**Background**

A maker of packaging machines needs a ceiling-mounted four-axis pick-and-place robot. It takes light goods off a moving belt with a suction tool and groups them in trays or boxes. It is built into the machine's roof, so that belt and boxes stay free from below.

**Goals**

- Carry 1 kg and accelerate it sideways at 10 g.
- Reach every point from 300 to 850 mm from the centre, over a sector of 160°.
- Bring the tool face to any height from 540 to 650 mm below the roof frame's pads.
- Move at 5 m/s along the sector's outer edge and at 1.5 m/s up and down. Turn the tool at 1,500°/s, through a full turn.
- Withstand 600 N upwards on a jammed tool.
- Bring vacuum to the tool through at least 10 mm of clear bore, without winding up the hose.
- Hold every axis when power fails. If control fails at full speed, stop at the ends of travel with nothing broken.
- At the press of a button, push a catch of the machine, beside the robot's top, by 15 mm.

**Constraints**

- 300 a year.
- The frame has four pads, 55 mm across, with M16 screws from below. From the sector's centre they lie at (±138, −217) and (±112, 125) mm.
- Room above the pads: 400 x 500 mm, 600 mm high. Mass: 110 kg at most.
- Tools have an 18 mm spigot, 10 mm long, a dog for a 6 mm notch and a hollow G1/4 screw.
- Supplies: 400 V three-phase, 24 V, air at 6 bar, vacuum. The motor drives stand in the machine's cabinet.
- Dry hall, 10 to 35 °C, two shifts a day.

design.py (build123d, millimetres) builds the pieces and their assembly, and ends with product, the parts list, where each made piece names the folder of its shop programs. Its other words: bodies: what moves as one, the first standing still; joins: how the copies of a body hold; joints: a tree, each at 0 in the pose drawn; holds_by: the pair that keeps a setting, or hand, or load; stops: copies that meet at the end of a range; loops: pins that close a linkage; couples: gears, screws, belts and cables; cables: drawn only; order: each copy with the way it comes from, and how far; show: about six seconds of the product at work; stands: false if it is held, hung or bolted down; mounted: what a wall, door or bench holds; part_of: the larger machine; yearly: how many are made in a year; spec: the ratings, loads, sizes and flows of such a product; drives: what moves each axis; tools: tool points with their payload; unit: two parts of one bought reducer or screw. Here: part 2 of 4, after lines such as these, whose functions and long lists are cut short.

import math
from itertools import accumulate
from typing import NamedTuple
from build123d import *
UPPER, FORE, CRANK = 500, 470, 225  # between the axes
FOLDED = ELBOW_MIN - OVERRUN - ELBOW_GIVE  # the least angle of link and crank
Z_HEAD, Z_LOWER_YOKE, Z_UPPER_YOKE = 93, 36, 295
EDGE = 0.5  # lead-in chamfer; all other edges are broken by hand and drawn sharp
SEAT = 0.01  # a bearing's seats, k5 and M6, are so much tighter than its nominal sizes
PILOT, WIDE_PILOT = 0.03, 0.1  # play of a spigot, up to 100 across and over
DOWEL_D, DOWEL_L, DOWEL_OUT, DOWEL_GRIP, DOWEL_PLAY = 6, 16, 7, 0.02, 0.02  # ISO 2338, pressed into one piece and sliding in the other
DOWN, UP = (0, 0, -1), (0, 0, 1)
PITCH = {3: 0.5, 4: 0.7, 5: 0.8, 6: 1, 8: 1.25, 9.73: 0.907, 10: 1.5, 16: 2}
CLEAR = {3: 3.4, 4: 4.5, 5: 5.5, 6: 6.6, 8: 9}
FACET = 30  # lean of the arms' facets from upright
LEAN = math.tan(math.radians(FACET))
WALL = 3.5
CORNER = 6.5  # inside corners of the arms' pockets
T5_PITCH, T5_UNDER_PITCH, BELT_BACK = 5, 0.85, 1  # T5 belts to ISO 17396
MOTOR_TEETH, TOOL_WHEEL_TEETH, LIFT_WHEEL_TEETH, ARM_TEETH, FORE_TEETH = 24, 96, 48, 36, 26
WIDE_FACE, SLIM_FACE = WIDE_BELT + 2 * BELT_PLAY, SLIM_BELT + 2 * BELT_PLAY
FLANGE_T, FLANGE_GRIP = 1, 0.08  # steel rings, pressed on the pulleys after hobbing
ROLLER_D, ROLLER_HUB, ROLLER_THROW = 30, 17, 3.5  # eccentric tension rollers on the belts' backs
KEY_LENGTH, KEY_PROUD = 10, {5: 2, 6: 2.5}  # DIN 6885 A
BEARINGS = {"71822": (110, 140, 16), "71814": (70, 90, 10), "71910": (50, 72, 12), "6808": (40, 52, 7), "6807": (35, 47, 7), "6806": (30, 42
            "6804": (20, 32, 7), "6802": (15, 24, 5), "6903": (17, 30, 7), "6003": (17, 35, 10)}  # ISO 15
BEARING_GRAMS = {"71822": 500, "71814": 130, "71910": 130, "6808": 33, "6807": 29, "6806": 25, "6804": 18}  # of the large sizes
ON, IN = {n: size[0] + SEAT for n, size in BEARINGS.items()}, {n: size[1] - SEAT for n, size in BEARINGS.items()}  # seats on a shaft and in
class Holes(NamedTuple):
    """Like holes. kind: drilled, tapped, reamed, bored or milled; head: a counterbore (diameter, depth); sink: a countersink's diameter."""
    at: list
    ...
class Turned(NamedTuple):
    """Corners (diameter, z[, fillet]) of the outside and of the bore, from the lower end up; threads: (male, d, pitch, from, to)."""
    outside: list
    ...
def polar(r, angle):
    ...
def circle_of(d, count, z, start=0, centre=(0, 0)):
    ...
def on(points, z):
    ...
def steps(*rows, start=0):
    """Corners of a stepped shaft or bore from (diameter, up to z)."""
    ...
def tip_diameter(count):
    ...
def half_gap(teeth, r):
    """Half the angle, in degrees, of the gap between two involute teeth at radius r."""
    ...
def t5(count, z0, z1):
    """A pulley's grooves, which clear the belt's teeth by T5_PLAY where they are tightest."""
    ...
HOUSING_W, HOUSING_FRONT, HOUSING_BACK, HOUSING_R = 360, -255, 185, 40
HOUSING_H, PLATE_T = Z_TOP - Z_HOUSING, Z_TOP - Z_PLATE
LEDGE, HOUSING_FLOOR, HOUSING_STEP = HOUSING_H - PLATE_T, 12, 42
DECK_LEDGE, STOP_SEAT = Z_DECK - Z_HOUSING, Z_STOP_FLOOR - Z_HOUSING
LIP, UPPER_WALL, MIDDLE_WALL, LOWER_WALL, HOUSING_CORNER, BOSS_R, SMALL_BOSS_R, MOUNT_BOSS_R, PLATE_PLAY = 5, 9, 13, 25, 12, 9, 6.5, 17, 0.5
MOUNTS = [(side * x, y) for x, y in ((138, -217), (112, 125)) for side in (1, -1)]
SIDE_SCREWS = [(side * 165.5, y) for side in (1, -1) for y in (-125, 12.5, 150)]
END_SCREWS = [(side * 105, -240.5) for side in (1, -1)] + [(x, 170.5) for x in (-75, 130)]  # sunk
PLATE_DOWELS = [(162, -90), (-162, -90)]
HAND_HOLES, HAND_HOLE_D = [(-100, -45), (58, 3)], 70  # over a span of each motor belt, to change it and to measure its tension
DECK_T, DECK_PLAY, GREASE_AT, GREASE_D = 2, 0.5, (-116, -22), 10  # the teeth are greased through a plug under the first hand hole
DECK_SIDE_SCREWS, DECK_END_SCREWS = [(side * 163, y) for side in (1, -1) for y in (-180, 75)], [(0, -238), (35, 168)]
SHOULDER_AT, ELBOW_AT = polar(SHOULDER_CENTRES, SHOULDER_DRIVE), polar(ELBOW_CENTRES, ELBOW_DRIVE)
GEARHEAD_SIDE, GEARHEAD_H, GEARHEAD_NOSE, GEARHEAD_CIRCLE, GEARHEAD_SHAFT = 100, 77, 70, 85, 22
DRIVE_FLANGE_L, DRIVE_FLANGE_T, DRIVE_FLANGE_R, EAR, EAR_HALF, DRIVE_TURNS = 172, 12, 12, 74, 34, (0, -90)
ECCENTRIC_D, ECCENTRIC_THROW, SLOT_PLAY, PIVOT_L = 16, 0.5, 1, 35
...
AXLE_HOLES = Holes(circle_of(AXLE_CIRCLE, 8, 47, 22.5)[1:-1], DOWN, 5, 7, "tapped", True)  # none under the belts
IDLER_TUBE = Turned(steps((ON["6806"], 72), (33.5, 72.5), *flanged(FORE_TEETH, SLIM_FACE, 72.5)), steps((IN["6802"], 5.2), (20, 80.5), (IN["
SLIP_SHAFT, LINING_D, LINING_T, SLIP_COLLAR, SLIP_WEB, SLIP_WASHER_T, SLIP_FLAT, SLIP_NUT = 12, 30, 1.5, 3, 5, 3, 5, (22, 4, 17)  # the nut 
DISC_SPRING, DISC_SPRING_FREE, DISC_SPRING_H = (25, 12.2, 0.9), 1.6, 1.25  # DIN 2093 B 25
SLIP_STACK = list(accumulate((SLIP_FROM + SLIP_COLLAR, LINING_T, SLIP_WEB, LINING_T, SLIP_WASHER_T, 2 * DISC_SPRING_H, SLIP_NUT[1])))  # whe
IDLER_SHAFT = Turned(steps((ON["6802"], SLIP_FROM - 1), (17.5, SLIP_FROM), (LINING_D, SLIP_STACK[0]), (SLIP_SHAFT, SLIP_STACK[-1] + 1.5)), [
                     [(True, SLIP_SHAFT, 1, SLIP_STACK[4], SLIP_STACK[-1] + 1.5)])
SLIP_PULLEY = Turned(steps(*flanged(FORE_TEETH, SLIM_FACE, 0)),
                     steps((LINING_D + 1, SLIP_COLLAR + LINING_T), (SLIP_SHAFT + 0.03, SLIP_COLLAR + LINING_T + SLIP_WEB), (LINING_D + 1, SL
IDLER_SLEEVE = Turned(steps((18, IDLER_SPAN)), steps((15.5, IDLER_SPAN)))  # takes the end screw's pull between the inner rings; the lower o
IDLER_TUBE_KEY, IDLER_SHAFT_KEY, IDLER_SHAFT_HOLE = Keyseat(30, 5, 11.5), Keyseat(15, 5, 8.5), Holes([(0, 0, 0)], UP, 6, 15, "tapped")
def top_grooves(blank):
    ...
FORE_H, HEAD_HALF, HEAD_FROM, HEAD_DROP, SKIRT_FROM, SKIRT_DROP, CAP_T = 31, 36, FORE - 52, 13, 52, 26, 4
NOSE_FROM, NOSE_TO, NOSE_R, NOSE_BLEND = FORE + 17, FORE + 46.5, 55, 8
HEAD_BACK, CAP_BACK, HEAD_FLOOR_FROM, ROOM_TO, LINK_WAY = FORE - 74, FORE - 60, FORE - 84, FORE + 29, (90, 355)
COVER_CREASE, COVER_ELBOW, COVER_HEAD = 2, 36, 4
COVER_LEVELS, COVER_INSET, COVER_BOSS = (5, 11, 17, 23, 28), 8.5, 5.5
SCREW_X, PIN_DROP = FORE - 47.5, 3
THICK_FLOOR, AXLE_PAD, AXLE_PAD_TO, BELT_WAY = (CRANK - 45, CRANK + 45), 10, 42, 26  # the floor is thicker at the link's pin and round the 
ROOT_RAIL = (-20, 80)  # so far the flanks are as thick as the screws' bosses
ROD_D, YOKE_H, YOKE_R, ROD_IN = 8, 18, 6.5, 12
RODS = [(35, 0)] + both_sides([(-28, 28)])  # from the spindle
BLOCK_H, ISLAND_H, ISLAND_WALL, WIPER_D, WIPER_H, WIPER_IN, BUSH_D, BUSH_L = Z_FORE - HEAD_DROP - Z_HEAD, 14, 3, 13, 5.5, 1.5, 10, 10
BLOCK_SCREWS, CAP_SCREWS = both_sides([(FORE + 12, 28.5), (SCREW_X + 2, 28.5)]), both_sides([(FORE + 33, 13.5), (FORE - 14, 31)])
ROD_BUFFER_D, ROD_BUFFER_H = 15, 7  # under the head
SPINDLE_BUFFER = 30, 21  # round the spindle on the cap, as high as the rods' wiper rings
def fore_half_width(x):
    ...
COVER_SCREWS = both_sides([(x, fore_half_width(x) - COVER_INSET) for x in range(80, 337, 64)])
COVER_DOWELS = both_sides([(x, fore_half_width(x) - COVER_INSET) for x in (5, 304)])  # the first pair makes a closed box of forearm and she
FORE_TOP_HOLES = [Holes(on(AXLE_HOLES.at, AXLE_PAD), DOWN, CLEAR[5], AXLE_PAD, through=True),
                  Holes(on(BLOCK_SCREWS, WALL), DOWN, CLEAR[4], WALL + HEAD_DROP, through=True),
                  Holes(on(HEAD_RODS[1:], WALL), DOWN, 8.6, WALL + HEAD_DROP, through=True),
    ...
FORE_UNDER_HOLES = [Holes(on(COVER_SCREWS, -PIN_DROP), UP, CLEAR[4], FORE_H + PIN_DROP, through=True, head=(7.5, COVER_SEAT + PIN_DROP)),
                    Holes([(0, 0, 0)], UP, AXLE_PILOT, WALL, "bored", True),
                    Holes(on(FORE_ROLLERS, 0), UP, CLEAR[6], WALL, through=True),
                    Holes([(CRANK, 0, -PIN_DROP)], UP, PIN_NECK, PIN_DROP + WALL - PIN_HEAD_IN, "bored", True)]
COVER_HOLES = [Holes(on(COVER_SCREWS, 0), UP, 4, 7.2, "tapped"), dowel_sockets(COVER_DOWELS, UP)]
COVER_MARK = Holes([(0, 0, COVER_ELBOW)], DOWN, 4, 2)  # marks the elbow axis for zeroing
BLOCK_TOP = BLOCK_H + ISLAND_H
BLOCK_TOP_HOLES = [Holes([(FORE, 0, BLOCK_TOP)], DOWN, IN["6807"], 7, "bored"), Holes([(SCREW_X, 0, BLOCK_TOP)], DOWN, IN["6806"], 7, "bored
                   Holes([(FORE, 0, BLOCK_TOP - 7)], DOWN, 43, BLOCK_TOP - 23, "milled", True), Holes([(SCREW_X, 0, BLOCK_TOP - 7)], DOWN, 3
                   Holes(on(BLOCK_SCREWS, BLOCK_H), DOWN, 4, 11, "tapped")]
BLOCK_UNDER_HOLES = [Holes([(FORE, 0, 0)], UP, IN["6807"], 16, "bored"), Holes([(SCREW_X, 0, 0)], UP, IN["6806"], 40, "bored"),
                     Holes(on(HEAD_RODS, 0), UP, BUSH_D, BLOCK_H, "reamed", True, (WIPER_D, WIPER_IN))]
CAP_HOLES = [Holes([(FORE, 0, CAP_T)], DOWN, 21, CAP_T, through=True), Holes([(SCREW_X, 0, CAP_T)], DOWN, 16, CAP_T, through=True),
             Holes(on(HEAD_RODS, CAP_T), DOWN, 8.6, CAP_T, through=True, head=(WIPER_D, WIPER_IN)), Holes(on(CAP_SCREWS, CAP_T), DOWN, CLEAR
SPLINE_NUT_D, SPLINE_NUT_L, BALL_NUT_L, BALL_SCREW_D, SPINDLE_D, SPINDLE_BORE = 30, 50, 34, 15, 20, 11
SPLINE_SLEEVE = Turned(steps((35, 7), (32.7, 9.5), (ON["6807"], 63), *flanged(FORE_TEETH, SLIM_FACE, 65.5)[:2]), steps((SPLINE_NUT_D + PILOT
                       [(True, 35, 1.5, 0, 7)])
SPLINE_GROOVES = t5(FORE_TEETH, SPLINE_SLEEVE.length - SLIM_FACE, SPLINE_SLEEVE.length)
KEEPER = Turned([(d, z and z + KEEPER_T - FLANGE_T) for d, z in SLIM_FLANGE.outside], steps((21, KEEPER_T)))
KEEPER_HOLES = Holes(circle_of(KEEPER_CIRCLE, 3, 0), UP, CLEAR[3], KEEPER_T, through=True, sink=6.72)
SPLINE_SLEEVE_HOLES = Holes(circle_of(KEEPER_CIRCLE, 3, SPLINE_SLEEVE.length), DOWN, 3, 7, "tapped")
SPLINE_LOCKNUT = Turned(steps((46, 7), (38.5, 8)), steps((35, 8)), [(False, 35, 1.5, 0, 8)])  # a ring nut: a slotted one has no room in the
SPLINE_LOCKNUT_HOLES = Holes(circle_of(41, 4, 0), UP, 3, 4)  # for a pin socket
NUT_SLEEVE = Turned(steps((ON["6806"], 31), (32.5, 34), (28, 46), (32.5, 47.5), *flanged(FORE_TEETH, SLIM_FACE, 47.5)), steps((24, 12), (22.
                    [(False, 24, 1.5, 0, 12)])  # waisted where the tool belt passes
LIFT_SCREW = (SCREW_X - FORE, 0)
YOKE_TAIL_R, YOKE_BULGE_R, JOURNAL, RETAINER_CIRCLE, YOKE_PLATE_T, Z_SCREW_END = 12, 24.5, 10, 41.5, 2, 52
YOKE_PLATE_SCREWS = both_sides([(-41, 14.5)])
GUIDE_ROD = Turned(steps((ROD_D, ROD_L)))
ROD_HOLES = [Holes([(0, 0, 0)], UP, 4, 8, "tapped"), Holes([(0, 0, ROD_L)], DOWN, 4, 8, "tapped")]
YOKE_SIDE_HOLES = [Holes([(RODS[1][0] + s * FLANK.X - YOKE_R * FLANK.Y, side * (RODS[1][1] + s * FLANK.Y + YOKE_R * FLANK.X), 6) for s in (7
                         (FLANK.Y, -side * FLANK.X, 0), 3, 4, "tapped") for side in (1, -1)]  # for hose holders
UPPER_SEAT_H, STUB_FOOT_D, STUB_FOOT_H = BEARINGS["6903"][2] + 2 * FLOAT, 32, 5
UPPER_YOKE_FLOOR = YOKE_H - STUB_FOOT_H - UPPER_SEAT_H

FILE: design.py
UPPER_YOKE_TOP_HOLES = [Holes([(0, 0, YOKE_H)], DOWN, STUB_FOOT_D, STUB_FOOT_H, "bored"), Holes([(0, 0, YOKE_H - STUB_FOOT_H)], DOWN, BEARINGS["6903"][1] + SEAT, UPPER_SEAT_H, "bored"),
                        Holes([(0, 0, UPPER_YOKE_FLOOR)], DOWN, 25, 2, "milled"), Holes([(0, 0, UPPER_YOKE_FLOOR - 2)], DOWN, SPINDLE_BUFFER[1], UPPER_YOKE_FLOOR - 2, "milled", True),
                        Holes(on([LIFT_SCREW], YOKE_H), DOWN, JOURNAL + 0.02, YOKE_H, "reamed", True), Holes(on(YOKE_PLATE_SCREWS, YOKE_H), DOWN, 3, 8, "tapped")]
UPPER_YOKE_ROD_HOLES = [Holes(on(RODS, 0), UP, ROD_D + 0.02, ROD_IN, "bored"), Holes(on(RODS, ROD_IN), UP, CLEAR[4], YOKE_H - ROD_IN, through=True)]
JOURNAL_SCREW = Holes([(LIFT_SCREW[0] - YOKE_TAIL_R, 0, 6)], (1, 0, 0), 4, YOKE_TAIL_R - JOURNAL / 2, "tapped", True)
LOWER_YOKE_HOLES = [Holes([(0, 0, YOKE_H)], DOWN, IN["6003"], 10, "bored"), Holes([(0, 0, YOKE_H - 10)], DOWN, 28, YOKE_H - 10, "milled", True),
                    Holes(on(RODS, YOKE_H), DOWN, ROD_D + 0.02, ROD_IN, "bored"), Holes(on(RODS, YOKE_H - ROD_IN), DOWN, CLEAR[4], YOKE_H - ROD_IN, through=True),
                    Holes(circle_of(RETAINER_CIRCLE, 3, YOKE_H, 60), DOWN, 3, 8, "tapped")]
RETAINER = Turned(steps((2 * YOKE_BULGE_R + 0.6, 2)), steps((29, 2)))
RETAINER_HOLES = Holes(on(LOWER_YOKE_HOLES[-1].at, RETAINER.length), DOWN, CLEAR[3], RETAINER.length, through=True)
YOKE_PLATE_HOLES = [Holes([(0, 0, 0)], UP, 25, YOKE_PLATE_T, through=True), Holes(on([LIFT_SCREW], 0), UP, CLEAR[4], YOKE_PLATE_T, through=True),
                    Holes(on(YOKE_PLATE_SCREWS, 0), UP, CLEAR[3], YOKE_PLATE_T, through=True)]
# The suction tool plugs into the nose: its spigot's O-ring seals above the notch, its dog lies in the notch, and a hollow screw through it draws it home
TOOL_PILOT, TOOL_PILOT_L, TOOL_THREAD, TOOL_THREAD_TO = 18, 10, (13.16, 1.337), 22  # G1/4, ISO 228
SPINDLE_TAIL, SPINDLE_THREAD_L = (15.5, 8), 12  # under the thread M17 x 1, for the nose's set screw
NOSE_D, NOSE_L = 25, 44
NOSE = Turned(steps((NOSE_D, NOSE_L - 1), (22.5, NOSE_L)), steps((TOOL_PILOT, TOOL_PILOT_L), (TOOL_THREAD[0], TOOL_THREAD_TO), (11.8, 23), (16, 30), (17, NOSE_L)),
              [(False, *TOOL_THREAD, TOOL_PILOT_L, TOOL_THREAD_TO), (False, 17, 1, 30, NOSE_L)])
NOTCH_W, NOTCH_H, NOTCH_AT = 6, 3, 25
NOSE_HOLES = [Holes([(-NOSE_D / 2, 0, 27)], (1, 0, 0), 4, (NOSE_D - 16) / 2, "tapped", True), Holes([(-NOSE_D / 2, 0, 16)], (1, 0, 0), 4, 3)]  # for the set screw and a pin spanner
STUB_SEAL = (17, 23, 3)  # the stub stands still in the yoke, and the spindle's end turns in this seal
STUB = Turned(steps((STUB_FOOT_D + 0.03, STUB_FOOT_H), (24.5, STUB_FOOT_H + YOKE_PLATE_T), (22, 14), (20.5, 16), (22, 18)), steps((STUB_SEAL[1], STUB_SEAL[2] + 0.3), (18, 5.5), (SPINDLE_BORE, 18)))
Z_NOSE, Z_STUB = Z_LOWER_YOKE + YOKE_H - BEARINGS["6003"][2] - NOSE_L, Z_UPPER_YOKE + YOKE_H - STUB_FOOT_H
Z_SPINDLE = Z_NOSE + NOSE_L - SPINDLE_THREAD_L - SPINDLE_TAIL[1]
SPINDLE_L = Z_STUB + 4.5 - Z_SPINDLE

# ---------------------------------------------------------------- latch
# Its stud swings 17 out and pushes a catch of the machine that overhangs the plate. It holds nothing: the robot hangs on its four M16 alone
CYLINDER_FOOT = Turned(steps((FOOT_D, FOOT_T), (16, POST_BASE + (LEVER_H - CYLINDER_EYE_H) / 2)))
CYLINDER_FOOT_HOLES = [Holes([(0, 0, CYLINDER_FOOT.length)], DOWN, CLEVIS_PIN + 0.02, CYLINDER_FOOT.length, "reamed", True), Holes(FOOT_SCREWS, DOWN, CLEAR[4], FOOT_T, through=True),
                       Holes([(8, 0, FOOT_LOCK_Z)], (-1, 0, 0), 4, 8 - CLEVIS_PIN / 2, "tapped", True)]
LATCH_POST = Turned(steps((16, POST_BASE), (POST_D - 0.05, POST_BASE + LEVER_H + 0.2)), steps((CLEAR[6], POST_BASE + LEVER_H + 0.2)))
LEVER_BOSS_R, LUG_R, LUG_FROM = 9, 7, LEVER - 17
LEVER_HOLES = [Holes([(0, 0, LEVER_H)], DOWN, POST_D, LEVER_H, "reamed", True), Holes([(LEVER, 0, (LEVER_H + LUG_H) / 2)], DOWN, CLEVIS_PIN + 0.03, LUG_H, "reamed", True)]
LEVER_SIDE_HOLES = Holes([(x, -LEVER_T / 2, LEVER_H / 2) for x in (18, 50)], (0, 1, 0), 6, LEVER_T, "tapped", True)


# ================================================================ sketches and features that several pieces share
def eased(corners, material_left, chamfer=EDGE):
    """A turned contour as points (r, z) or (r, z, point on the arc before it), with its outside corners chamfered and its fillets drawn."""
    points = [Vector(c[0] / 2, c[1]) for c in corners]
    before = Vector(points[0].X + (-9 if material_left else 9), points[0].Y)
    after = Vector(points[-1].X + (-9 if material_left else 9), points[-1].Y)
    out = []
    for corner, a, p, b in zip(corners, [before] + points, points, points[1:] + [after]):
        come, go = (p - a).normalized(), (b - p).normalized()
        turn = math.atan2(come.cross(go).Z, come.dot(go))
        if len(corner) > 2:
            back = corner[2] * math.tan(abs(turn) / 2)
            middle = p + (go - come).normalized() * corner[2] * (1 / math.cos(turn / 2) - 1)
            out += [tuple(p - come * back)[:2], (*tuple(p + go * back)[:2], tuple(middle)[:2])]
        elif turn * (1 if material_left else -1) > 1.5:
            back = min(chamfer, round(min((p - a).length, (b - p).length) * 0.3, 1))
            out += [tuple(p - come * back)[:2], tuple(p + go * back)[:2]] if back else [tuple(p)[:2]]
        else:
            out.append(tuple(p)[:2])
    return out


def contours(piece, chamfer=EDGE):
    """Outside and bore of a turned piece; a thin wall takes smaller chamfers."""
    if piece.inside:
        chamfer = min(chamfer, round(min(piece.outside[k][0] - piece.inside[k][0] for k in (0, -1)) / 8, 1))
    return eased(piece.outside, True, chamfer), eased(piece.inside, False, chamfer) if piece.inside else [(0, piece.outside[0][1]), (0, piece.length)]


def section(piece, chamfer=EDGE):
    outside, inside = contours(piece, chamfer)
    with BuildSketch(Plane.XZ) as sketch:
        with BuildLine():
            for points in (outside, inside):
                for a, b in zip(points, points[1:]):
                    ThreePointArc(a[:2], b[2], b[:2]) if len(b) > 2 else Line(a[:2], b)
            for end in (0, -1):
                Line(outside[end], inside[end])
        make_face()
    return sketch.sketch


def half_section(*points):
    """A polygon of (r, z) to revolve."""
    with BuildSketch(Plane.XZ) as sketch:
        with BuildLine():
            Polyline(*points, close=True)
        make_face()
    return sketch.sketch


def around(*circles):
    """The outline drawn taut round circles (x, y, r), given anticlockwise; a negative r is passed on its other side."""
    runs = []
    for (x0, y0, r0), (x1, y1, r1) in zip(circles, circles[1:] + circles[:1]):
        normal = math.degrees(math.atan2(y1 - y0, x1 - x0) - math.acos((r0 - r1) / math.hypot(x1 - x0, y1 - y0)))
        runs.append((Vector(x0, y0) + polar(r0, normal), Vector(x1, y1) + polar(r1, normal)))
    with BuildSketch() as sketch:
        with BuildLine():
            for (a, b), (c, _) in zip(runs, runs[1:] + runs[:1]):
                Line(a, b)
                if (c - b).length > 1e-6:
                    TangentArc(b, c, tangent=b - a)
        make_face()
    return sketch.sketch


def band(x0, x1, y0=-300, y1=300):
    return Pos((x0 + x1) / 2, (y0 + y1) / 2) * Sketch([Face.make_rect(x1 - x0, y1 - y0)])


def disc(x, y, r):
    return Sketch([Face(Wire.make_circle(r, Plane((x, y, 0))))])


def wall_bosses(points, r):
    """Bosses that run from each point out into the nearer side wall."""
    return [around((x, y, r), (x, y + math.copysign(30, y), r)) for x, y in points]


def pocket(outline, less=(), within=None, corner=CORNER):
    """What a cutter clears of an outline, round its bosses."""
    with BuildSketch() as sketch:
        add(outline)
        if within:
            add(within, mode=Mode.INTERSECT)
        for boss in less:
            add(boss, mode=Mode.SUBTRACT)
        offset(amount=-corner)
        offset(amount=corner)
    return sketch.sketch


def grown(outline, amount):
    with BuildSketch() as sketch:
        add(outline)
        offset(amount=amount)
    return sketch.sketch


def slab(outline, z0, z1, mode=Mode.ADD):
    extrude(Pos(0, 0, z0) * outline, z1 - z0, UP, mode=mode)


def side_view(*points):
    """A polygon of (x, z), to extrude both ways across a link."""
    return half_section(*points)


def core_diameter(holes):
    return round(holes.d - PITCH[holes.d] + 0.01, 1) if holes.kind == "tapped" else round(holes.d - 0.2, 1) if holes.kind == "reamed" else holes.d


def core_depth(holes):
    return holes.depth + (0 if holes.through else 2 * PITCH[holes.d] if holes.kind == "tapped" else 1 if holes.kind == "reamed" else 0)


def drill(*sets):
    """Cuts holes in the piece that is being built."""
    for holes in sets:
        r, core, end = holes.d / 2, core_diameter(holes) / 2, holes.depth + holes.through * 0.5 * (holes.way[2] == 0)
        lead = EDGE if holes.kind in ("bored", "milled") else 0.3 if holes.kind == "reamed" else 0
        mouth = [(holes.head[0] / 2, 0), (holes.head[0] / 2, holes.head[1]), (r, holes.head[1])] if holes.head else \
            [(holes.sink / 2, 0), (r, holes.sink / 2 - r)] if holes.sink else [(r + lead, 0), (r, lead)] if lead else [(r, 0)]
        if holes.through or holes.kind in ("bored", "milled"):
            foot = [(r, end), (0, end)]
        else:
            foot = [(r, end)] + [(core, end), (core, core_depth(holes))] * (core < r) + [(0, core_depth(holes) + core * math.tan(math.radians(20)))]
        tool = Solid.revolve(half_section((0, 0), *mouth, *foot).face(), 360, Axis.Z)
        add([Plane(p, z_dir=holes.way) * tool for p in holes.at], mode=Mode.SUBTRACT)


def tooth_gaps(teeth):
    """All that the hob takes off: the gaps, one of them on +x, joined outside the tips."""
    step, root_r, top_r = 360 / teeth.count, teeth.module * (teeth.count / 2 + teeth.shift - 1.25), teeth.tip / 2 + 0.1
    foot_r = root_r + 0.1 * teeth.module
    edges = []
    for k in range(teeth.count):
        down, up = ([polar(r, k * step + side * half_gap(teeth, r)) for r in (top_r, (foot_r + top_r) / 2, foot_r)] for side in (-1, 1))
        edges += [Edge.make_three_point_arc(*down), Edge.make_three_point_arc(down[2], polar(root_r, k * step), up[2]), Edge.make_three_point_arc(*up[::-1]),
                  Edge.make_line(up[0], polar(top_r, (k + 1) * step - half_gap(teeth, top_r)))]
    return Sketch([Face(Wire.make_circle(top_r + 1), [Wire(edges)])])


def cut_teeth(teeth):
    slab(tooth_gaps(teeth), teeth.z0, teeth.z1, Mode.SUBTRACT)


def keyway_reach(bore, key):
    return bore / 2 + KEY_PROUD[key] + 0.3


def cut_keyway(bore, key, length):
    slab(band(0, keyway_reach(bore, key), -key / 2, key / 2), 0, length, Mode.SUBTRACT)


def keyseat_floor(seat):
    return seat.d / 2 + KEY_PROUD[seat.width] - seat.width


def key_outline(width):
    return around((0, -(KEY_LENGTH - width) / 2, width / 2), (0, (KEY_LENGTH - width) / 2, width / 2))


def cut_keyseats(*seats):
    for seat in seats:
        extrude(Plane.YZ.offset(keyseat_floor(seat)) * Pos(0, seat.z) * key_outline(seat.width), seat.width, (1, 0, 0), mode=Mode.SUBTRACT)


# ================================================================ housing
def housing_outline(inset=0):
    with BuildSketch() as sketch:
        with Locations((0, (HOUSING_FRONT + HOUSING_BACK) / 2)):
            RectangleRounded(HOUSING_W - 2 * inset, HOUSING_BACK - HOUSING_FRONT - 2 * inset, HOUSING_R - inset)
    return sketch.sketch


def side_bosses(points, r):
    return [around((x, y, r), (x + math.copysign(30, x), y, r)) for x, y in points]


def housing_rooms():
    """The pockets under the motor plate's ledge as (outline, from z, to z): the belts' room first, then the gears' in three steps."""
    plate = side_bosses(SIDE_SCREWS, BOSS_R) + wall_bosses(END_SCREWS, BOSS_R) + side_bosses(PLATE_DOWELS[:2], SMALL_BOSS_R) + wall_bosses(PLATE_DOWELS[2:], SMALL_BOSS_R)
    deck = side_bosses(DECK_SIDE_SCREWS, SMALL_BOSS_R) + wall_bosses(DECK_END_SCREWS, SMALL_BOSS_R)
    stop = [band(STOP_FOOT[0], HOUSING_W, -STOP_FOOT_HALF, STOP_FOOT_HALF)]
    corners = [around((x, y, MOUNT_BOSS_R), (x * 1.6, y, MOUNT_BOSS_R), (x * 1.6, y * 1.6, MOUNT_BOSS_R), (x, y * 1.6, MOUNT_BOSS_R)) if x * y > 0 else
               around((x, y, MOUNT_BOSS_R), (x, y * 1.6, MOUNT_BOSS_R), (x * 1.6, y * 1.6, MOUNT_BOSS_R), (x * 1.6, y, MOUNT_BOSS_R)) for x, y in MOUNTS]
    return [(pocket(housing_outline(wall), bosses, corner=HOUSING_CORNER), z0, z1) for wall, bosses, z0, z1 in (
        (UPPER_WALL, plate, DECK_LEDGE, LEDGE), (MIDDLE_WALL, plate + deck, STOP_SEAT, DECK_LEDGE),
        (MIDDLE_WALL, plate + deck + stop, HOUSING_STEP, STOP_SEAT), (LOWER_WALL, corners + stop, HOUSING_FLOOR, HOUSING_STEP))]


def make_gear_housing():
    with BuildPart() as part:
        slab(housing_outline(), 0, HOUSING_H)
        chamfer(part.edges().group_by(Axis.Z)[0] + part.edges().group_by(Axis.Z)[-1], EDGE)
        slab(housing_outline(LIP), LEDGE, HOUSING_H, Mode.SUBTRACT)
        for room, z0, z1 in housing_rooms():
            slab(room, z0, z1, Mode.SUBTRACT)
        drill(HOUSING_BORE, MOUNT_RECESSES, MOUNT_HOLES, HOUSING_COLUMN_HOLES, HOUSING_SCREW_HOLES, HOUSING_DOWEL_HOLES, *HOUSING_INNER_HOLES)
    return part.part


def deck_outline():
    return grown(housing_rooms()[0][0], -DECK_PLAY)


def make_deck():
    with BuildPart() as part:
        slab(deck_outline(), 0, DECK_T)
        drill(*DECK_HOLES)
    return part.part


def make_motor_plate():
    with BuildPart() as part:
        slab(housing_outline(LIP + PLATE_PLAY), 0, PLATE_T)
        drill(*PLATE_HOLES, *PLATE_UNDER_HOLES)
    return part.part


def drive_flange_outline():
    with BuildSketch() as sketch:
        RectangleRounded(DRIVE_FLANGE_L, GEARHEAD_SIDE, DRIVE_FLANGE_R)
    return sketch.sketch


def eccentric_slot():
    with BuildSketch() as sketch:
        with Locations(EAR_DOWELS[1]):
            SlotCenterToCenter(2 * SLOT_PLAY, ECCENTRIC_D)
    return sketch.sketch


def make_drive_flange():
    with BuildPart() as part:
        slab(drive_flange_outline(), 0, DRIVE_FLANGE_T)
        slab(eccentric_slot(), 0, DRIVE_FLANGE_T, Mode.SUBTRACT)
        drill(*DRIVE_FLANGE_HOLES, GEARHEAD_SCREW_HOLES, PIVOT_HOLE)
    return part.part


def make_eccentric_bush():
    with BuildPart() as part:
        revolve(section(ECCENTRIC), Axis.Z)
        drill(*ECCENTRIC_HOLES)
    return part.part


# ================================================================ end stops
def sector(start, end, radii=(STOP_IN, STOP_OUT)):
    with BuildSketch() as sketch:
        with BuildLine():
            for r in radii:
                CenterArc((0, 0), r, start, end - start)
            for angle in (start, end):
                Line(*(polar(r, angle) for r in radii))
        make_face()
    return sketch.sketch


def about_x(arc, radii=(STOP_IN, STOP_OUT)):
    return sector(-arc / 2, arc / 2, radii)


def buffer_tail(side=1, play=0):
    """Of a buffer that lies on that side of the x axis."""
    return disc(STOP_R, -side * TAIL_IN, TAIL_D / 2 - play) + band(STOP_R - TAIL_NECK / 2 + play, STOP_R + TAIL_NECK / 2 - play, *sorted((-side * TAIL_IN, side * TAIL_NECK)))


def keyholes(arc):
    """For the buffers at both ends of a stop."""
    return [Rot(0, 0, side * arc / 2) * buffer_tail(side) for side in (1, -1)]


def elbow_buffer_outline():
    return sector(0, ELBOW_BUFFER_ARC) + buffer_tail(play=0.1)


def make_elbow_buffer():
    with BuildPart() as part:
        slab(elbow_buffer_outline(), 0, BUFFER_H)
    return part.part


def make_stop_buffer():
    with BuildPart() as part:
        slab(about_x(SHOULDER_BUFFER_ARC, SHOULDER_BUFFER_RADII), 0, SHOULDER_BUFFER_H)
    return part.part


def shoe_outline():
    with BuildSketch() as sketch:
        add(about_x(SHOE_ARC, SHOE_RADII))
        fillet(sketch.vertices(), SHOE_CORNER)
    return sketch.sketch


def make_stop_shoe():
    with BuildPart() as part:
        slab(shoe_outline(), 0, SHOE_H)
    return part.part


def make_stop_lug():
    with BuildPart() as part:
        slab(about_x(STOP_LUG_ARC), 0, STOP_H)
        drill(*STOP_LUG_HOLES)
    return part.part


def make_shoulder_lug():
    with BuildPart() as part:
        slab(about_x(SHOULDER_LUG_ARC, SHOULDER_LUG_RADII), 0, STOP_H)
        drill(*SHOULDER_LUG_HOLES)
    return part.part


def stop_block_outline():
    """An arc on a foot, with a way for the shoulder's pinion."""
    with BuildSketch() as sketch:
        add(about_x(STOP_BLOCK_ARC, STOP_BLOCK_RADII))
        add(band(STOP_R, STOP_FOOT[1], -STOP_FOOT_HALF, STOP_FOOT_HALF))
        fillet([v for v in sketch.vertices() if v.X > STOP_R], STOP_CORNER)
        with Locations(SHOULDER_AT):
            Circle(PINION_WAY, mode=Mode.SUBTRACT)
    return sketch.sketch


def stop_channel():
    """The buffer's room, and the lug's way into it from both ends."""
    return pocket(about_x(CHANNEL_ARC, CHANNEL_RADII), corner=CHANNEL_CORNER) + about_x(STOP_BLOCK_ARC + 12, LUG_WAY_RADII)


def make_stop_block():
    with BuildPart() as part:
        slab(stop_block_outline(), 0, STOP_BLOCK_H)
        slab(stop_channel(), 0, CHANNEL_H, Mode.SUBTRACT)
        drill(*STOP_BLOCK_HOLES, STOP_BLOCK_RECESSES)
    return part.part


def stop_floor_outline():
    with BuildSketch() as sketch:
        add(stop_block_outline())
        add(about_x(STOP_BLOCK_ARC + 12, LUG_WAY_RADII) - about_x(CHANNEL_ARC - 2 * SHOULDER_GIVE, CHANNEL_RADII), mode=Mode.SUBTRACT)
    return sketch.sketch


def make_stop_floor():
    with BuildPart() as part:
        slab(stop_floor_outline(), 0, STOP_FLOOR_T)
        drill(*STOP_FLOOR_HOLES, STOP_FLOOR_SUNK_HOLES)
    return part.part


def make_elbow_stop():
    with BuildPart() as part:
        slab(about_x(ELBOW_STOP_ARC), 0, STOP_H)
        slab(Sketch(keyholes(ELBOW_STOP_ARC)), BUFFER_OVER, STOP_H, Mode.SUBTRACT)
        drill(ELBOW_STOP_HOLES)
    return part.part


# ================================================================ column and shafts
def make_column():
    with BuildPart() as part:
        revolve(section(COLUMN), Axis.Z)
        drill(COLUMN_HOLES)
    return part.part

def make_crank_tube():
    with BuildPart() as part:
        revolve(section(CRANK_TUBE), Axis.Z)
        drill(*tube_holes(CRANK_TUBE, CRANK_RING))
    return part.part


def make_arm_tube():
    with BuildPart() as part:
        revolve(section(ARM_TUBE), Axis.Z)
        drill(*tube_holes(ARM_TUBE, ARM_RING))
    return part.part


def make_tool_tube():
    with BuildPart() as part:
        revolve(section(TOOL_TUBE), Axis.Z)
        cut_keyseats(*TOOL_TUBE_KEYS)
    return part.part


def make_lift_shaft():
    with BuildPart() as part:
        revolve(section(LIFT_SHAFT), Axis.Z)
        cut_keyseats(*LIFT_SHAFT_KEYS)
        drill(*LIFT_SHAFT_HOLES)
    return part.part


def plain_turned(piece, chamfer=EDGE):
    with BuildPart() as part:
        revolve(section(piece, chamfer), Axis.Z)
    return part.part


def make_crank_spacer():
    return plain_turned(CRANK_SPACER)


def make_arm_spacer():
    return plain_turned(ARM_SPACER)


def make_tool_spacer():
    return plain_turned(TOOL_SPACER)


def flat_ring(diameters, thickness, *holes):
    with BuildPart() as part:
        with BuildSketch():
            Circle(max(diameters) / 2)
            Circle(min(diameters) / 2, mode=Mode.SUBTRACT)
        extrude(amount=thickness)
        drill(*holes)
    return part.part


def make_pressure_ring():
    return flat_ring(PRESSURE_RING_DIAMETERS, PRESSURE_RING_T, PRESSURE_RING_HOLES)


# ================================================================ pulleys
def keyed_pulley(pulley):
    with BuildPart() as part:
        revolve(section(pulley.blank), Axis.Z)
        cut_keyway(pulley.bore, pulley.key, pulley.blank.length)
        drill(*pulley.holes)
        cut_teeth(pulley.teeth)
    return part.part


def make_tool_wheel():
    return keyed_pulley(TOOL_WHEEL_PULLEY)


def make_lift_wheel():
    return keyed_pulley(LIFT_WHEEL_PULLEY)


def make_shoulder_tool_pulley():
    return keyed_pulley(SHOULDER_TOOL_PULLEY)


def make_shoulder_lift_pulley():
    return keyed_pulley(SHOULDER_LIFT_PULLEY)


def make_elbow_tool_pulley():
    return keyed_pulley(ELBOW_TOOL_PULLEY)


def make_elbow_lift_pulley():
    return keyed_pulley(ELBOW_LIFT_PULLEY)


def make_wide_flange():
    return plain_turned(WIDE_FLANGE, 0)


def make_slim_flange():
    return plain_turned(SLIM_FLANGE, 0)


def make_tool_wheel_flange():
    return plain_turned(TOOL_WHEEL_FLANGE, 0)


def make_lift_wheel_flange():
    return plain_turned(LIFT_WHEEL_FLANGE, 0)


def make_roller_post():
    return plain_turned(ROLLER_POST)


def make_end_washer():
    with BuildPart() as part:
        with BuildSketch():
            Circle(END_WASHER_D / 2)
            Circle(CLEAR[6] / 2, mode=Mode.SUBTRACT)
        extrude(amount=END_WASHER_T)
    return part.part


# ================================================================ crank and link
def crank_outline():
    return around((0, 0, COLUMN_D / 2), (CRANK, 0, EYE_R))


def crank_undercut(z):
    """The outline of the crank's bevelled underside at z."""
    spread = math.tan(math.radians(CRANK_UNDERCUT))
    return around((0, 0, COLUMN_D / 2 + (z - CRANK_EDGE) * spread), (CRANK, 0, EYE_R + (z - LUG_EDGE) * spread))


def crank_keel():
    reach = 150
    return around((KEEL_FROM, 0, 0), (KEEL_FROM + reach, -reach * math.tan(math.radians(FOLDED)), 0), (KEEL_FROM + reach, reach * math.tan(math.radians(FOLDED)), 0))


def crank_bevel(side):
    """Where the foot of the bevel that clears the link lies: x along it, y across it."""
    return Pos(CRANK, 0, BEVEL_Z) * Rot(0, 0, 180 - side * FOLDED) * Pos(0, side * BEVEL_GAP)


def make_crank():
    with BuildPart() as part:
        extrude(Pos(0, 0, CRANK_EDGE) * crank_undercut(CRANK_EDGE), CRANK_EDGE - KEEL, DOWN, taper=CRANK_UNDERCUT)
        slab(crank_undercut(CRANK_EDGE), CRANK_EDGE, CRANK_H)
        slab(crank_outline(), KEEL, CRANK_H, Mode.INTERSECT)
        slab(band(-100, 250) - crank_keel(), KEEL, 0, Mode.SUBTRACT)
        extrude(side_view((SLOPE_FROM, CRANK_H), (SLOPE_TO, LUG_TOP), (250, LUG_TOP), (250, CRANK_H)), 100, both=True, mode=Mode.SUBTRACT)
        for side in (1, -1):
            rise = CRANK_H - BEVEL_Z
            cut = Plane.YZ * around(*[(*p, 0) for p in [(0, 0), (-side * 60, 0), (-side * 60, rise), (side * (rise - BEVEL_FOOT) * LEAN, rise), (0, BEVEL_FOOT)][::-side]])
            add(crank_bevel(side) * Solid.extrude(cut.face(), Vector(CRANK + COLUMN_D / 2, 0, 0)), mode=Mode.SUBTRACT)
        drill(CRANK_RECESS, CRANK_CENTRE, *CRANK_HOLES, *CRANK_PIN_HOLES)
    return part.part


def link_outline():
    with BuildSketch() as sketch:
        with Locations(*EYES):
            Circle(EYE_R)
        with Locations((UPPER / 2, 0)):
            Rectangle(UPPER, LINK_W)
        fillet([v for v in sketch.vertices() if abs(abs(v.Y) - LINK_W / 2) < 1e-6], LINK_BLEND)
    return sketch.sketch


def make_link():
    with BuildPart() as part:
        slab(link_outline(), EYE_SKIRT, EYE_H)
        slab(disc(*EYES[0], EYE_R), 0, EYE_SKIRT)
        drill(*LINK_TOP_HOLES, LINK_UNDER_HOLE)
    return part.part


def make_link_pin():
    with BuildPart() as part:
        revolve(section(LINK_PIN), Axis.Z)
        drill(*LINK_PIN_HOLES)
    return part.part


def make_forearm_pin():
    with BuildPart() as part:
        revolve(section(FOREARM_PIN), Axis.Z)
        drill(FOREARM_PIN_HOLE)
    return part.part


def make_pin_spacer():
    return plain_turned(PIN_SPACER)


def make_pin_cap():
    return plain_turned(PIN_CAP)


def make_pin_washer():
    return plain_turned(PIN_WASHER)


# ================================================================ upper arm
def upper_outline(inset=0):
    return around((0, 0, SHOULDER_R - inset), (UPPER, 0, ELBOW_R - inset))


def upper_rooms():
    """The pockets of the upper arm as (outline, from z, to z)."""
    (x0, y0), (x1, y1) = SHELL_SCREWS[0], SHELL_SCREWS[-4]
    rails = [around(*[(x, side * y, SCREW_INSET) for x, y in ((x0, y0), (x1, y1), (x1, y1 + 30), (x0, y0 + 30))][::side]) for side in (1, -1)]  # thick flanks along the screws
    inner, bosses = upper_outline(WALL - 0.5), rails + wall_bosses(SHELL_SCREWS[-2:] + SHELL_DOWELS, SCREW_INSET)
    (tool, tool_z), (lift, lift_z) = ((disc(x, y, ROLLER_HUB / 2), z) for x, y, z in UPPER_ROLLERS)
    ribs = [around((x, y, ROLLER_HUB / 2), (end, y, ROLLER_HUB / 2)) for (x, y, _), end in zip(UPPER_ROLLERS, (0, UPPER))]
    room = pocket(inner, bosses)
    return [(room, 0, lift_z), (room - lift, lift_z, tool_z), (room - lift - tool, tool_z, UPPER_PADS)] + [
        (pocket(inner, bosses + ribs, band(*bay)), UPPER_PADS, UPPER_ROOF) for bay in UPPER_BAYS]


def make_upper_arm():
    with BuildPart() as part:
        slab(upper_outline(), 0, UPPER_H)
        chamfer(part.edges().group_by(Axis.Z)[-1], 1)
        for room, z0, z1 in upper_rooms():
            slab(room, z0, z1, Mode.SUBTRACT)
        drill(*UPPER_TOP_HOLES, *UPPER_HOLES, *UPPER_UNDER_HOLES)
    return part.part


def shell_crease(x):
    return SHOULDER_CREASE + (ELBOW_CREASE - SHOULDER_CREASE) * x / UPPER


def shell_half_width(x, depth):
    """Of the lower shell's facets, at that depth under the seam."""
    return upper_half_width(x) + (shell_crease(x) - depth) * LEAN


def shell_facets(depth):
    return around((0, 0, shell_half_width(0, depth)), (UPPER, 0, shell_half_width(UPPER, depth)))


def shell_depth(x):
    return SHOULDER_DEPTH + (ELBOW_DEPTH - SHOULDER_DEPTH) * x / UPPER


def shell_rooms():
    rooms, bosses = [], wall_bosses(SHELL_SCREWS, SCALLOP_W / 2 + 3) + wall_bosses(SHELL_DOWELS, DOWEL_D) + [disc(x, 0, PRY_W / 2 + 3) for x, _ in PRY_SLOTS]
    for k, (above, depth) in enumerate(zip((0,) + SHELL_LEVELS, SHELL_LEVELS)):
        end = min(UPPER, round((SHOULDER_DEPTH - WALL - depth) * UPPER / (SHOULDER_DEPTH - ELBOW_DEPTH)) - 32)
        ends = [(x, 0, min(upper_half_width(x) - 3 - k / 2, shell_half_width(x, depth) - 3)) for x in (0, end)]
        rooms.append((pocket(around(*ends), bosses), -depth, -above))
    return rooms


def make_upper_arm_shell():
    with BuildPart() as part:
        extrude(shell_facets(0), shell_depth(-SHOULDER_R), DOWN, taper=FACET)
        slab(upper_outline(), -80, 0, Mode.INTERSECT)
        extrude(side_view((-60, -shell_depth(-60)), (560, -shell_depth(560)), (560, -90), (-60, -90)), 60, both=True, mode=Mode.SUBTRACT)
        for room, z0, z1 in shell_rooms():
            slab(room, z0, z1, Mode.SUBTRACT)
        for holes in SHELL_HOLES:
            slab(Sketch(wall_bosses([p[:2] for p in holes.at], SCALLOP_W / 2)), -80, -holes.depth, Mode.SUBTRACT)
        for x, _ in PRY_SLOTS:
            slab(disc(x, 0, PRY_W / 2), -PRY_H, 0, Mode.SUBTRACT)
        drill(*SHELL_HOLES, SHELL_DOWEL_HOLES)
    return part.part


# ================================================================ elbow
def make_elbow_housing():
    with BuildPart() as part:
        revolve(section(NECK), Axis.Z)
        drill(NECK_HOLES)
    return part.part


def make_elbow_axle():
    with BuildPart() as part:
        revolve(section(AXLE), Axis.Z)
        drill(AXLE_HOLES)
    return part.part


def make_idler_tube():
    with BuildPart() as part:
        revolve(section(IDLER_TUBE), Axis.Z)
        cut_keyseats(IDLER_TUBE_KEY)
        cut_teeth(top_grooves(IDLER_TUBE))
    return part.part


def make_idler_shaft():
    with BuildPart() as part:
        revolve(section(IDLER_SHAFT), Axis.Z)
        cut_keyseats(IDLER_SHAFT_KEY)
        drill(IDLER_SHAFT_HOLE)
        slab(band(SLIP_FLAT, SLIP_SHAFT, -SLIP_SHAFT, SLIP_SHAFT), SLIP_STACK[2], IDLER_SHAFT.length, Mode.SUBTRACT)
    return part.part


def make_slip_pulley():
    with BuildPart() as part:
        revolve(section(SLIP_PULLEY), Axis.Z)
        cut_teeth(top_grooves(SLIP_PULLEY))
    return part.part


def slip_washer_hole():
    """It turns with the shaft's flat, and slides on it."""
    return disc(0, 0, SLIP_SHAFT / 2 + 0.1) - band(SLIP_FLAT + 0.1, SLIP_SHAFT)


def make_slip_washer():
    with BuildPart() as part:
        slab(disc(0, 0, LINING_D / 2) - slip_washer_hole(), 0, SLIP_WASHER_T)
    return part.part


def make_idler_sleeve():
    return plain_turned(IDLER_SLEEVE)


# ================================================================ forearm and head
def head_outline(back=HEAD_FROM):
    """The head from above: straight flanks and a pointed nose; its back is square, or bowed out to back."""
    with BuildSketch() as sketch:
        with BuildLine():
            for side in (1, -1):
                Line((HEAD_FROM, side * HEAD_HALF), (NOSE_FROM, side * HEAD_HALF))
                RadiusArc((NOSE_FROM, side * HEAD_HALF), (NOSE_TO, 0), side * NOSE_R)
            ends = (HEAD_FROM, HEAD_HALF), (HEAD_FROM, -HEAD_HALF)
            Line(*ends) if back == HEAD_FROM else ThreePointArc(ends[0], (back, 0), ends[1])
        make_face()
        fillet([v for v in sketch.vertices() if v.X > HEAD_FROM + 1], NOSE_BLEND)
    return sketch.sketch


def beam_outline(to=HEAD_FROM):
    return around((0, 0, ELBOW_R), (to, -fore_half_width(to), 0), (to, fore_half_width(to), 0))


def fore_outline():
    return beam_outline() + head_outline()


def island_outline(play=0):
    """The head block's raised bearing seats, which locate it in the forearm."""
    with BuildSketch() as sketch:
        for x, bearing in ((FORE, "6807"), (SCREW_X, "6806")):
            with Locations((x, 0)):
                Circle(BEARINGS[bearing][1] / 2 + ISLAND_WALL + play)
        fillet([v for v in sketch.vertices() if abs(v.Y) > 1], CORNER - play)
    return sketch.sketch


def fore_room():
    rails = [around(*[(x, side * (fore_half_width(x) - COVER_INSET + out), COVER_BOSS) for x, out in zip(ROOT_RAIL + ROOT_RAIL[::-1], (0, 0, 30, 30))][::side]) for side in (1, -1)]
    return pocket(grown(fore_outline(), -WALL), rails + wall_bosses(COVER_SCREWS[2:] + COVER_DOWELS[2:], COVER_BOSS) + wall_bosses(CAP_SCREWS[2:], 4.5), band(-60, ROOM_TO))


def fore_hollows():
    """What is milled out of the forearm's underside, as (outline, up to z)."""
    inner = grown(beam_outline(FORE), -WALL)
    return [(inner & band(SKIRT_FROM - 20, FORE), -HEAD_DROP), (grown(head_outline(HEAD_BACK), 0.2), -HEAD_DROP), (band(HEAD_FROM, NOSE_TO + 10, -50, 50), -HEAD_DROP),
            (pocket(inner, within=band(SKIRT_FROM - 20, HEAD_FLOOR_FROM)), -PIN_DROP), (band(*LINK_WAY, 20, 60), -PIN_DROP),
            (pocket(inner, within=band(SKIRT_FROM - 20, THICK_FLOOR[0])), 0), (pocket(inner, within=band(THICK_FLOOR[1], HEAD_FLOOR_FROM)), 0)]


def fore_floor():
    """Of the belt room, less the pad that takes the axle's screws."""
    return pocket(fore_room(), [band(-60, AXLE_PAD_TO) - around((0, 0, BELT_WAY), (2 * AXLE_PAD_TO, 0, BELT_WAY))], corner=CORNER - 0.2)


def make_forearm():
    with BuildPart() as part:
        slab(fore_outline(), -SKIRT_DROP, FORE_H)
        extrude(side_view((-60, 0), (SKIRT_FROM, 0), (HEAD_FROM, -SKIRT_DROP), (-60, -SKIRT_DROP)), 60, both=True, mode=Mode.SUBTRACT)
        for hollow, z in fore_hollows():
            slab(hollow, -SKIRT_DROP, z, Mode.SUBTRACT)
        slab(fore_room(), AXLE_PAD, FORE_H, Mode.SUBTRACT)
        slab(fore_floor(), WALL, AXLE_PAD, Mode.SUBTRACT)
        slab(island_outline(PILOT), -HEAD_DROP, WALL, Mode.SUBTRACT)
        drill(*FORE_TOP_HOLES, *FORE_UNDER_HOLES)
    return part.part


def cover_height(x):
    return COVER_ELBOW + (COVER_HEAD - COVER_ELBOW) * x / HEAD_FROM


def cover_rooms():
    rooms, bosses = [], wall_bosses(COVER_SCREWS + COVER_DOWELS, COVER_BOSS)
    for below, height in zip((0,) + COVER_LEVELS, COVER_LEVELS):
        end = round((COVER_ELBOW - 3 - height) * HEAD_FROM / (COVER_ELBOW - COVER_HEAD))
        inset = round(3 + (height - COVER_CREASE) * LEAN)
        rooms.append((pocket(grown(beam_outline(FORE), -inset), bosses, band(-60, end)), below, height))
    return rooms


def cap_room():
    return grown(head_outline(CAP_BACK), 0.2) + band(HEAD_FROM - 0.2, NOSE_TO + 10, -50, 50)


def make_forearm_shell():
    with BuildPart() as part:
        slab(beam_outline(FORE), 0, COVER_CREASE)
        extrude(Pos(0, 0, COVER_CREASE) * beam_outline(FORE), cover_height(-ELBOW_R) - COVER_CREASE, UP, taper=FACET)
        extrude(side_view((-60, cover_height(-60)), (FORE + 1, cover_height(FORE + 1)), (FORE + 1, 60), (-60, 60)), 60, both=True, mode=Mode.SUBTRACT)
        slab(cap_room(), 0, COVER_ELBOW, Mode.SUBTRACT)
        for room, z0, z1 in cover_rooms():
            slab(room, z0, z1, Mode.SUBTRACT)
        drill(*COVER_HOLES, COVER_MARK._replace(at=[(0, 0, COVER_ELBOW + 1)], depth=COVER_MARK.depth + 1))
    return part.part


def make_head_block():
    with BuildPart() as part:
        slab(head_outline(HEAD_BACK), 0, BLOCK_H)
        chamfer(part.edges().group_by(Axis.Z)[0] + part.edges().group_by(Axis.Z)[-1], EDGE)
        slab(island_outline(), BLOCK_H, BLOCK_TOP)
        drill(*BLOCK_TOP_HOLES, *BLOCK_UNDER_HOLES)
    return part.part


def make_head_cap():
    with BuildPart() as part:
        slab(head_outline(CAP_BACK), 0, CAP_T)
        chamfer(part.edges().group_by(Axis.Z)[-1], EDGE)
        drill(*CAP_HOLES)
    return part.part


def make_spline_sleeve():
    with BuildPart() as part:
        revolve(section(SPLINE_SLEEVE), Axis.Z)
        drill(SPLINE_SLEEVE_HOLES)
        cut_teeth(SPLINE_GROOVES)
    return part.part


def make_belt_keeper():
    with BuildPart() as part:
        revolve(section(KEEPER, 0), Axis.Z)
        drill(KEEPER_HOLES)
    return part.part


def make_spline_locknut():
    with BuildPart() as part:
        revolve(section(SPLINE_LOCKNUT), Axis.Z)
        drill(SPLINE_LOCKNUT_HOLES)
    return part.part


def make_nut_sleeve():
    with BuildPart() as part:
        revolve(section(NUT_SLEEVE), Axis.Z)
        cut_teeth(top_grooves(NUT_SLEEVE))
    return part.part


# ================================================================ carriage and spindle
def rod_corners():
    return [(*p, YOKE_R) for p in RODS]


def upper_yoke_outline():
    front, left, right = rod_corners()
    return around(front, left, (*LIFT_SCREW, YOKE_TAIL_R), right)


def lower_yoke_outline():
    with BuildSketch() as sketch:
        add(around(*rod_corners()))
        Circle(YOKE_BULGE_R)
        fillet([v for v in sketch.vertices() if abs(math.hypot(v.X, v.Y) - YOKE_BULGE_R) < 1e-6], CORNER)
    return sketch.sketch


def make_upper_yoke():
    with BuildPart() as part:
        slab(upper_yoke_outline(), 0, YOKE_H)
        chamfer(part.edges().group_by(Axis.Z)[0] + part.edges().group_by(Axis.Z)[-1], EDGE)
        drill(*UPPER_YOKE_TOP_HOLES, *UPPER_YOKE_ROD_HOLES, *YOKE_SIDE_HOLES, JOURNAL_SCREW)
    return part.part


def make_lower_yoke():
    with BuildPart() as part:
        slab(lower_yoke_outline(), 0, YOKE_H)
        chamfer(part.edges().group_by(Axis.Z)[0] + part.edges().group_by(Axis.Z)[-1], EDGE)
        drill(*LOWER_YOKE_HOLES, *YOKE_SIDE_HOLES)
    return part.part


def yoke_plate_outline():
    (x, y), _ = YOKE_PLATE_SCREWS
    return around((0, 0, 17), (x, y, 4.5), (*LIFT_SCREW, 8), (x, -y, 4.5))


def make_yoke_plate():
    with BuildPart() as part:
        slab(yoke_plate_outline(), 0, YOKE_PLATE_T)
        drill(*YOKE_PLATE_HOLES)
    return part.part


def make_bearing_retainer():
    with BuildPart() as part:
        revolve(section(RETAINER), Axis.Z)
        drill(RETAINER_HOLES)
    return part.part


def make_guide_rod():
    with BuildPart() as part:
        revolve(section(GUIDE_ROD), Axis.Z)
        drill(*ROD_HOLES)
    return part.part


def make_tool_nose():
    with BuildPart() as part:
        revolve(section(NOSE), Axis.Z)
        slab(band(0, 20, -NOTCH_W / 2, NOTCH_W / 2), 0, NOTCH_H, Mode.SUBTRACT)
        drill(*NOSE_HOLES)
    return part.part


def make_hose_stub():
    return plain_turned(STUB)


# ================================================================ latch
def lever_outline():
    with BuildSketch() as sketch:
        Circle(LEVER_BOSS_R)
        with Locations((LEVER, 0)):
            Circle(LUG_R)
        with Locations((LEVER / 2, 0)):
            Rectangle(LEVER, LEVER_T)
        fillet([v for v in sketch.vertices() if abs(abs(v.Y) - LEVER_T / 2) < 1e-6], CORNER)
    return sketch.sketch

def make_latch_lever():
    with BuildPart() as part:
        slab(lever_outline(), 0, LEVER_H)
        for z0, z1 in ((0, (LEVER_H - LUG_H) / 2), ((LEVER_H + LUG_H) / 2, LEVER_H)):
            slab(band(LUG_FROM, LEVER + 10), z0, z1, Mode.SUBTRACT)
        drill(*LEVER_HOLES, LEVER_SIDE_HOLES)
    return part.part


def make_latch_post():
    return plain_turned(LATCH_POST)


def make_cylinder_foot():
    with BuildPart() as part:
        revolve(section(CYLINDER_FOOT), Axis.Z)
        drill(*CYLINDER_FOOT_HOLES)
    return part.part


# ================================================================ bought parts
def tube(outside, inside, length, chamfer=0.3):
    return plain_turned(Turned(steps((outside, length)), steps((inside, length)) if inside else []), chamfer)


def bearing_ring(name, outer):
    # the seals are part of the outer ring; the balls are one round ring on the inner race, and are left off in the small sizes
    bore, outside, width = BEARINGS[name]
    track, ball = bore + 0.32 * (outside - bore), round(0.27 * (outside - bore), 1)
    with BuildPart() as part:
        with BuildSketch(Plane.XZ):
            inner_r, outer_r = (track / 2 + 0.15, outside / 2) if outer else (bore / 2, track / 2)
            with Locations(((inner_r + outer_r) / 2, width / 2)):
                Rectangle(outer_r - inner_r, width)
            chamfer(vertices().group_by(Axis.X)[-1 if outer else 0], 0.3)
            if name in BEARING_GRAMS:
                with Locations(((bore + outside) / 4, width / 2)):
                    Circle(ball / 2 + 0.04 * outer, mode=Mode.SUBTRACT if outer else Mode.ADD)
        revolve(axis=Axis.Z)
    return part.part


def screw(kind, d, length):
    """ISO 4762, 7380, 10642 and 4026, with the origin of each as its standard has it."""
    key = {3: 2.5, 4: 3, 5: 4, 6: 5, 8: 6}[d] if kind == 4762 else {3: 2, 4: 2.5, 5: 3, 6: 4, 8: 5}[d] if kind != 4026 else d / 2
    r, tip = d / 2, [(d / 2, 0.12 * d - length), (0.38 * d, -length), (0, -length)]
    if kind == 4762:
        rim, top = {3: 5.5, 4: 7, 5: 8.5, 6: 10, 8: 13}[d] / 2, d
        head = [(0, top), (rim - 0.08 * d, top), (rim, 0.9 * top), (rim, 0), (r, 0)]
    elif kind == 7380:
        rim, top = {3: (2.85, 1.65), 4: (3.8, 2.2), 6: (5.25, 3.3), 8: (7, 4.4)}[d]
        head = [(0, top), (0.45 * rim, top), (0.72 * rim, 0.74 * top), (0.91 * rim, 0.4 * top), (rim, 0.15 * top), (rim, 0), (r, 0)]
    else:
        rim, top = 1.12 * d if kind == 10642 else r, 0
        head = [(0, 0), (rim, 0)] + [(r, r - rim)] * (kind == 10642)
    with BuildPart() as part:
        revolve(half_section(*head, *tip), Axis.Z)
        with BuildSketch(Plane.XY.offset(top)):
            RegularPolygon(key / 2, 6, major_radius=False)
        extrude(amount=-0.55 * key, mode=Mode.SUBTRACT)
    return part.part


def make_wave_spring(spring):
    # at its working height; nested turns are drawn as one
    count = 8 * spring.waves
    rims = [Edge.make_spline([Vector(*polar(d / 2, 360 * k / count), (spring.height - spring.thickness) * math.sin(math.pi * k / 8) ** 2) for k in range(count)], periodic=True) for d in spring.diameters]
    with BuildPart() as part:
        add(Solid.extrude(Face.make_surface_from_curves(*rims), Vector(0, 0, spring.thickness)))
    return part.part


def make_disc_spring():
    """At its working height, standing on its outer rim."""
    outside, inside, thickness = DISC_SPRING
    with BuildPart() as part:
        revolve(half_section((outside / 2, 0), (outside / 2, thickness), (inside / 2, DISC_SPRING_H), (inside / 2, DISC_SPRING_H - thickness)), Axis.Z)
    return part.part


def make_friction_shim(ring):
    return flat_ring(ring.shim, SHIM_T, Holes(circle_of(ring.circle, ring.places, 0), UP, CLEAR[ring.screw], SHIM_T, through=True))


def make_rod_buffer():
    """Its collar is pressed into the head block."""
    return plain_turned(Turned(steps((ROD_BUFFER_D, ROD_BUFFER_H), (WIPER_D + 0.4, ROD_BUFFER_H + WIPER_IN)), steps((ROD_D + 0.06, ROD_BUFFER_H + WIPER_IN))), 0.3)


def make_hand_hole_plug():
    r = HAND_HOLE_D / 2
    with BuildPart() as part:
        revolve(half_section((0, 0), (r - 1.5, 0), (r - 1.5, -8), (r - 0.5, -8), (r + 0.1, -6), (r + 0.1, 0), (r + 3, 0), (r + 3, 1.5), (0, 1.5)), Axis.Z)
    return part.part


def locknut(d, outside, height, nose, slot=6):
    """Slotted, DIN 981; it bears with its upper face."""
    with BuildPart() as part:
        revolve(section(Turned(steps((outside, height - 1), (nose, height)), steps((d, height)))), Axis.Z)
        with PolarLocations(outside / 2, 4):
            Box(4, slot, 2 * height, mode=Mode.SUBTRACT)
    return part.part


def shaft_seal(bore, outside, width=7):
    k = width / 7
    r, rim, wall = bore / 2 - 0.4 * k, outside / 2 + 0.15, 1.5 * k  # lip and rubber case are tight, ISO 6194
    with BuildPart() as part:
        revolve(half_section((r, 2 * k), (r + wall, 0), (rim, 0), (rim, width), (rim - wall, width), (rim - wall, wall), (r + 2 * k, wall), (r + wall, 5 * k), (r, 4 * k)), Axis.Z)
    return part.part


def make_key(width):
    with BuildPart() as part:
        extrude(Plane.YZ * key_outline(width), width, (1, 0, 0))
    return part.part


def make_belt(first, second, centres, width, roller=None, side=1):
    """Lies on the tips of two pulleys; roller: the screw of a tension roller that presses on the back of the span on that side."""
    # its teeth are left off
    def loop(out):
        circles = [(0, 0, tip_diameter(first) / 2 + out), (centres, 0, tip_diameter(second) / 2 + out)]
        if roller:
            circles.insert(1 if side < 0 else 2, (roller[0] + math.copysign(ROLLER_THROW, roller[0] - centres / 2), roller[1], out - BELT_BACK - ROLLER_D / 2))
        return around(*circles)
    with BuildPart() as part:
        slab(loop(BELT_BACK) - loop(0), 0, width)
    return part.part


def make_tension_roller(height, face, hole):
    """About its screw, with its own axis on +x."""
    # the roller and its hub are one solid, drawn in the middle of their adjustment
    with BuildPart() as part:
        revolve(section(Turned(steps((ROLLER_HUB, 0.5), (ROLLER_D, face + 1.5), (ROLLER_HUB, height))), 0.3).moved(Pos(ROLLER_THROW)), Axis((ROLLER_THROW, 0, 0), UP))
        drill(Holes([(0, 0, 0)], UP, hole, height, through=True))
    return part.part


def make_motor_pulley():
    bore, top = SMALL_SERVO.shaft[0], FLANGE_T + SLIM_FACE
    with BuildPart() as part:
        revolve(section(Turned(steps((43, FLANGE_T), (tip_diameter(MOTOR_TEETH), top), (43, top + FLANGE_T), (MOTOR_HUB, MOTOR_PULLEY_L)), steps((bore + SEAT, MOTOR_PULLEY_L))), 0), Axis.Z)
        drill(MOTOR_PULLEY_SCREW)
        cut_teeth(t5(MOTOR_TEETH, FLANGE_T, top))
        cut_keyway(bore, 6, MOTOR_PULLEY_L)
    return part.part


def servo_section(servo, inset=0):
    with BuildSketch() as sketch:
        RectangleRounded(servo.side - 2 * inset, servo.side - 2 * inset, 7 + inset)
    return sketch.sketch
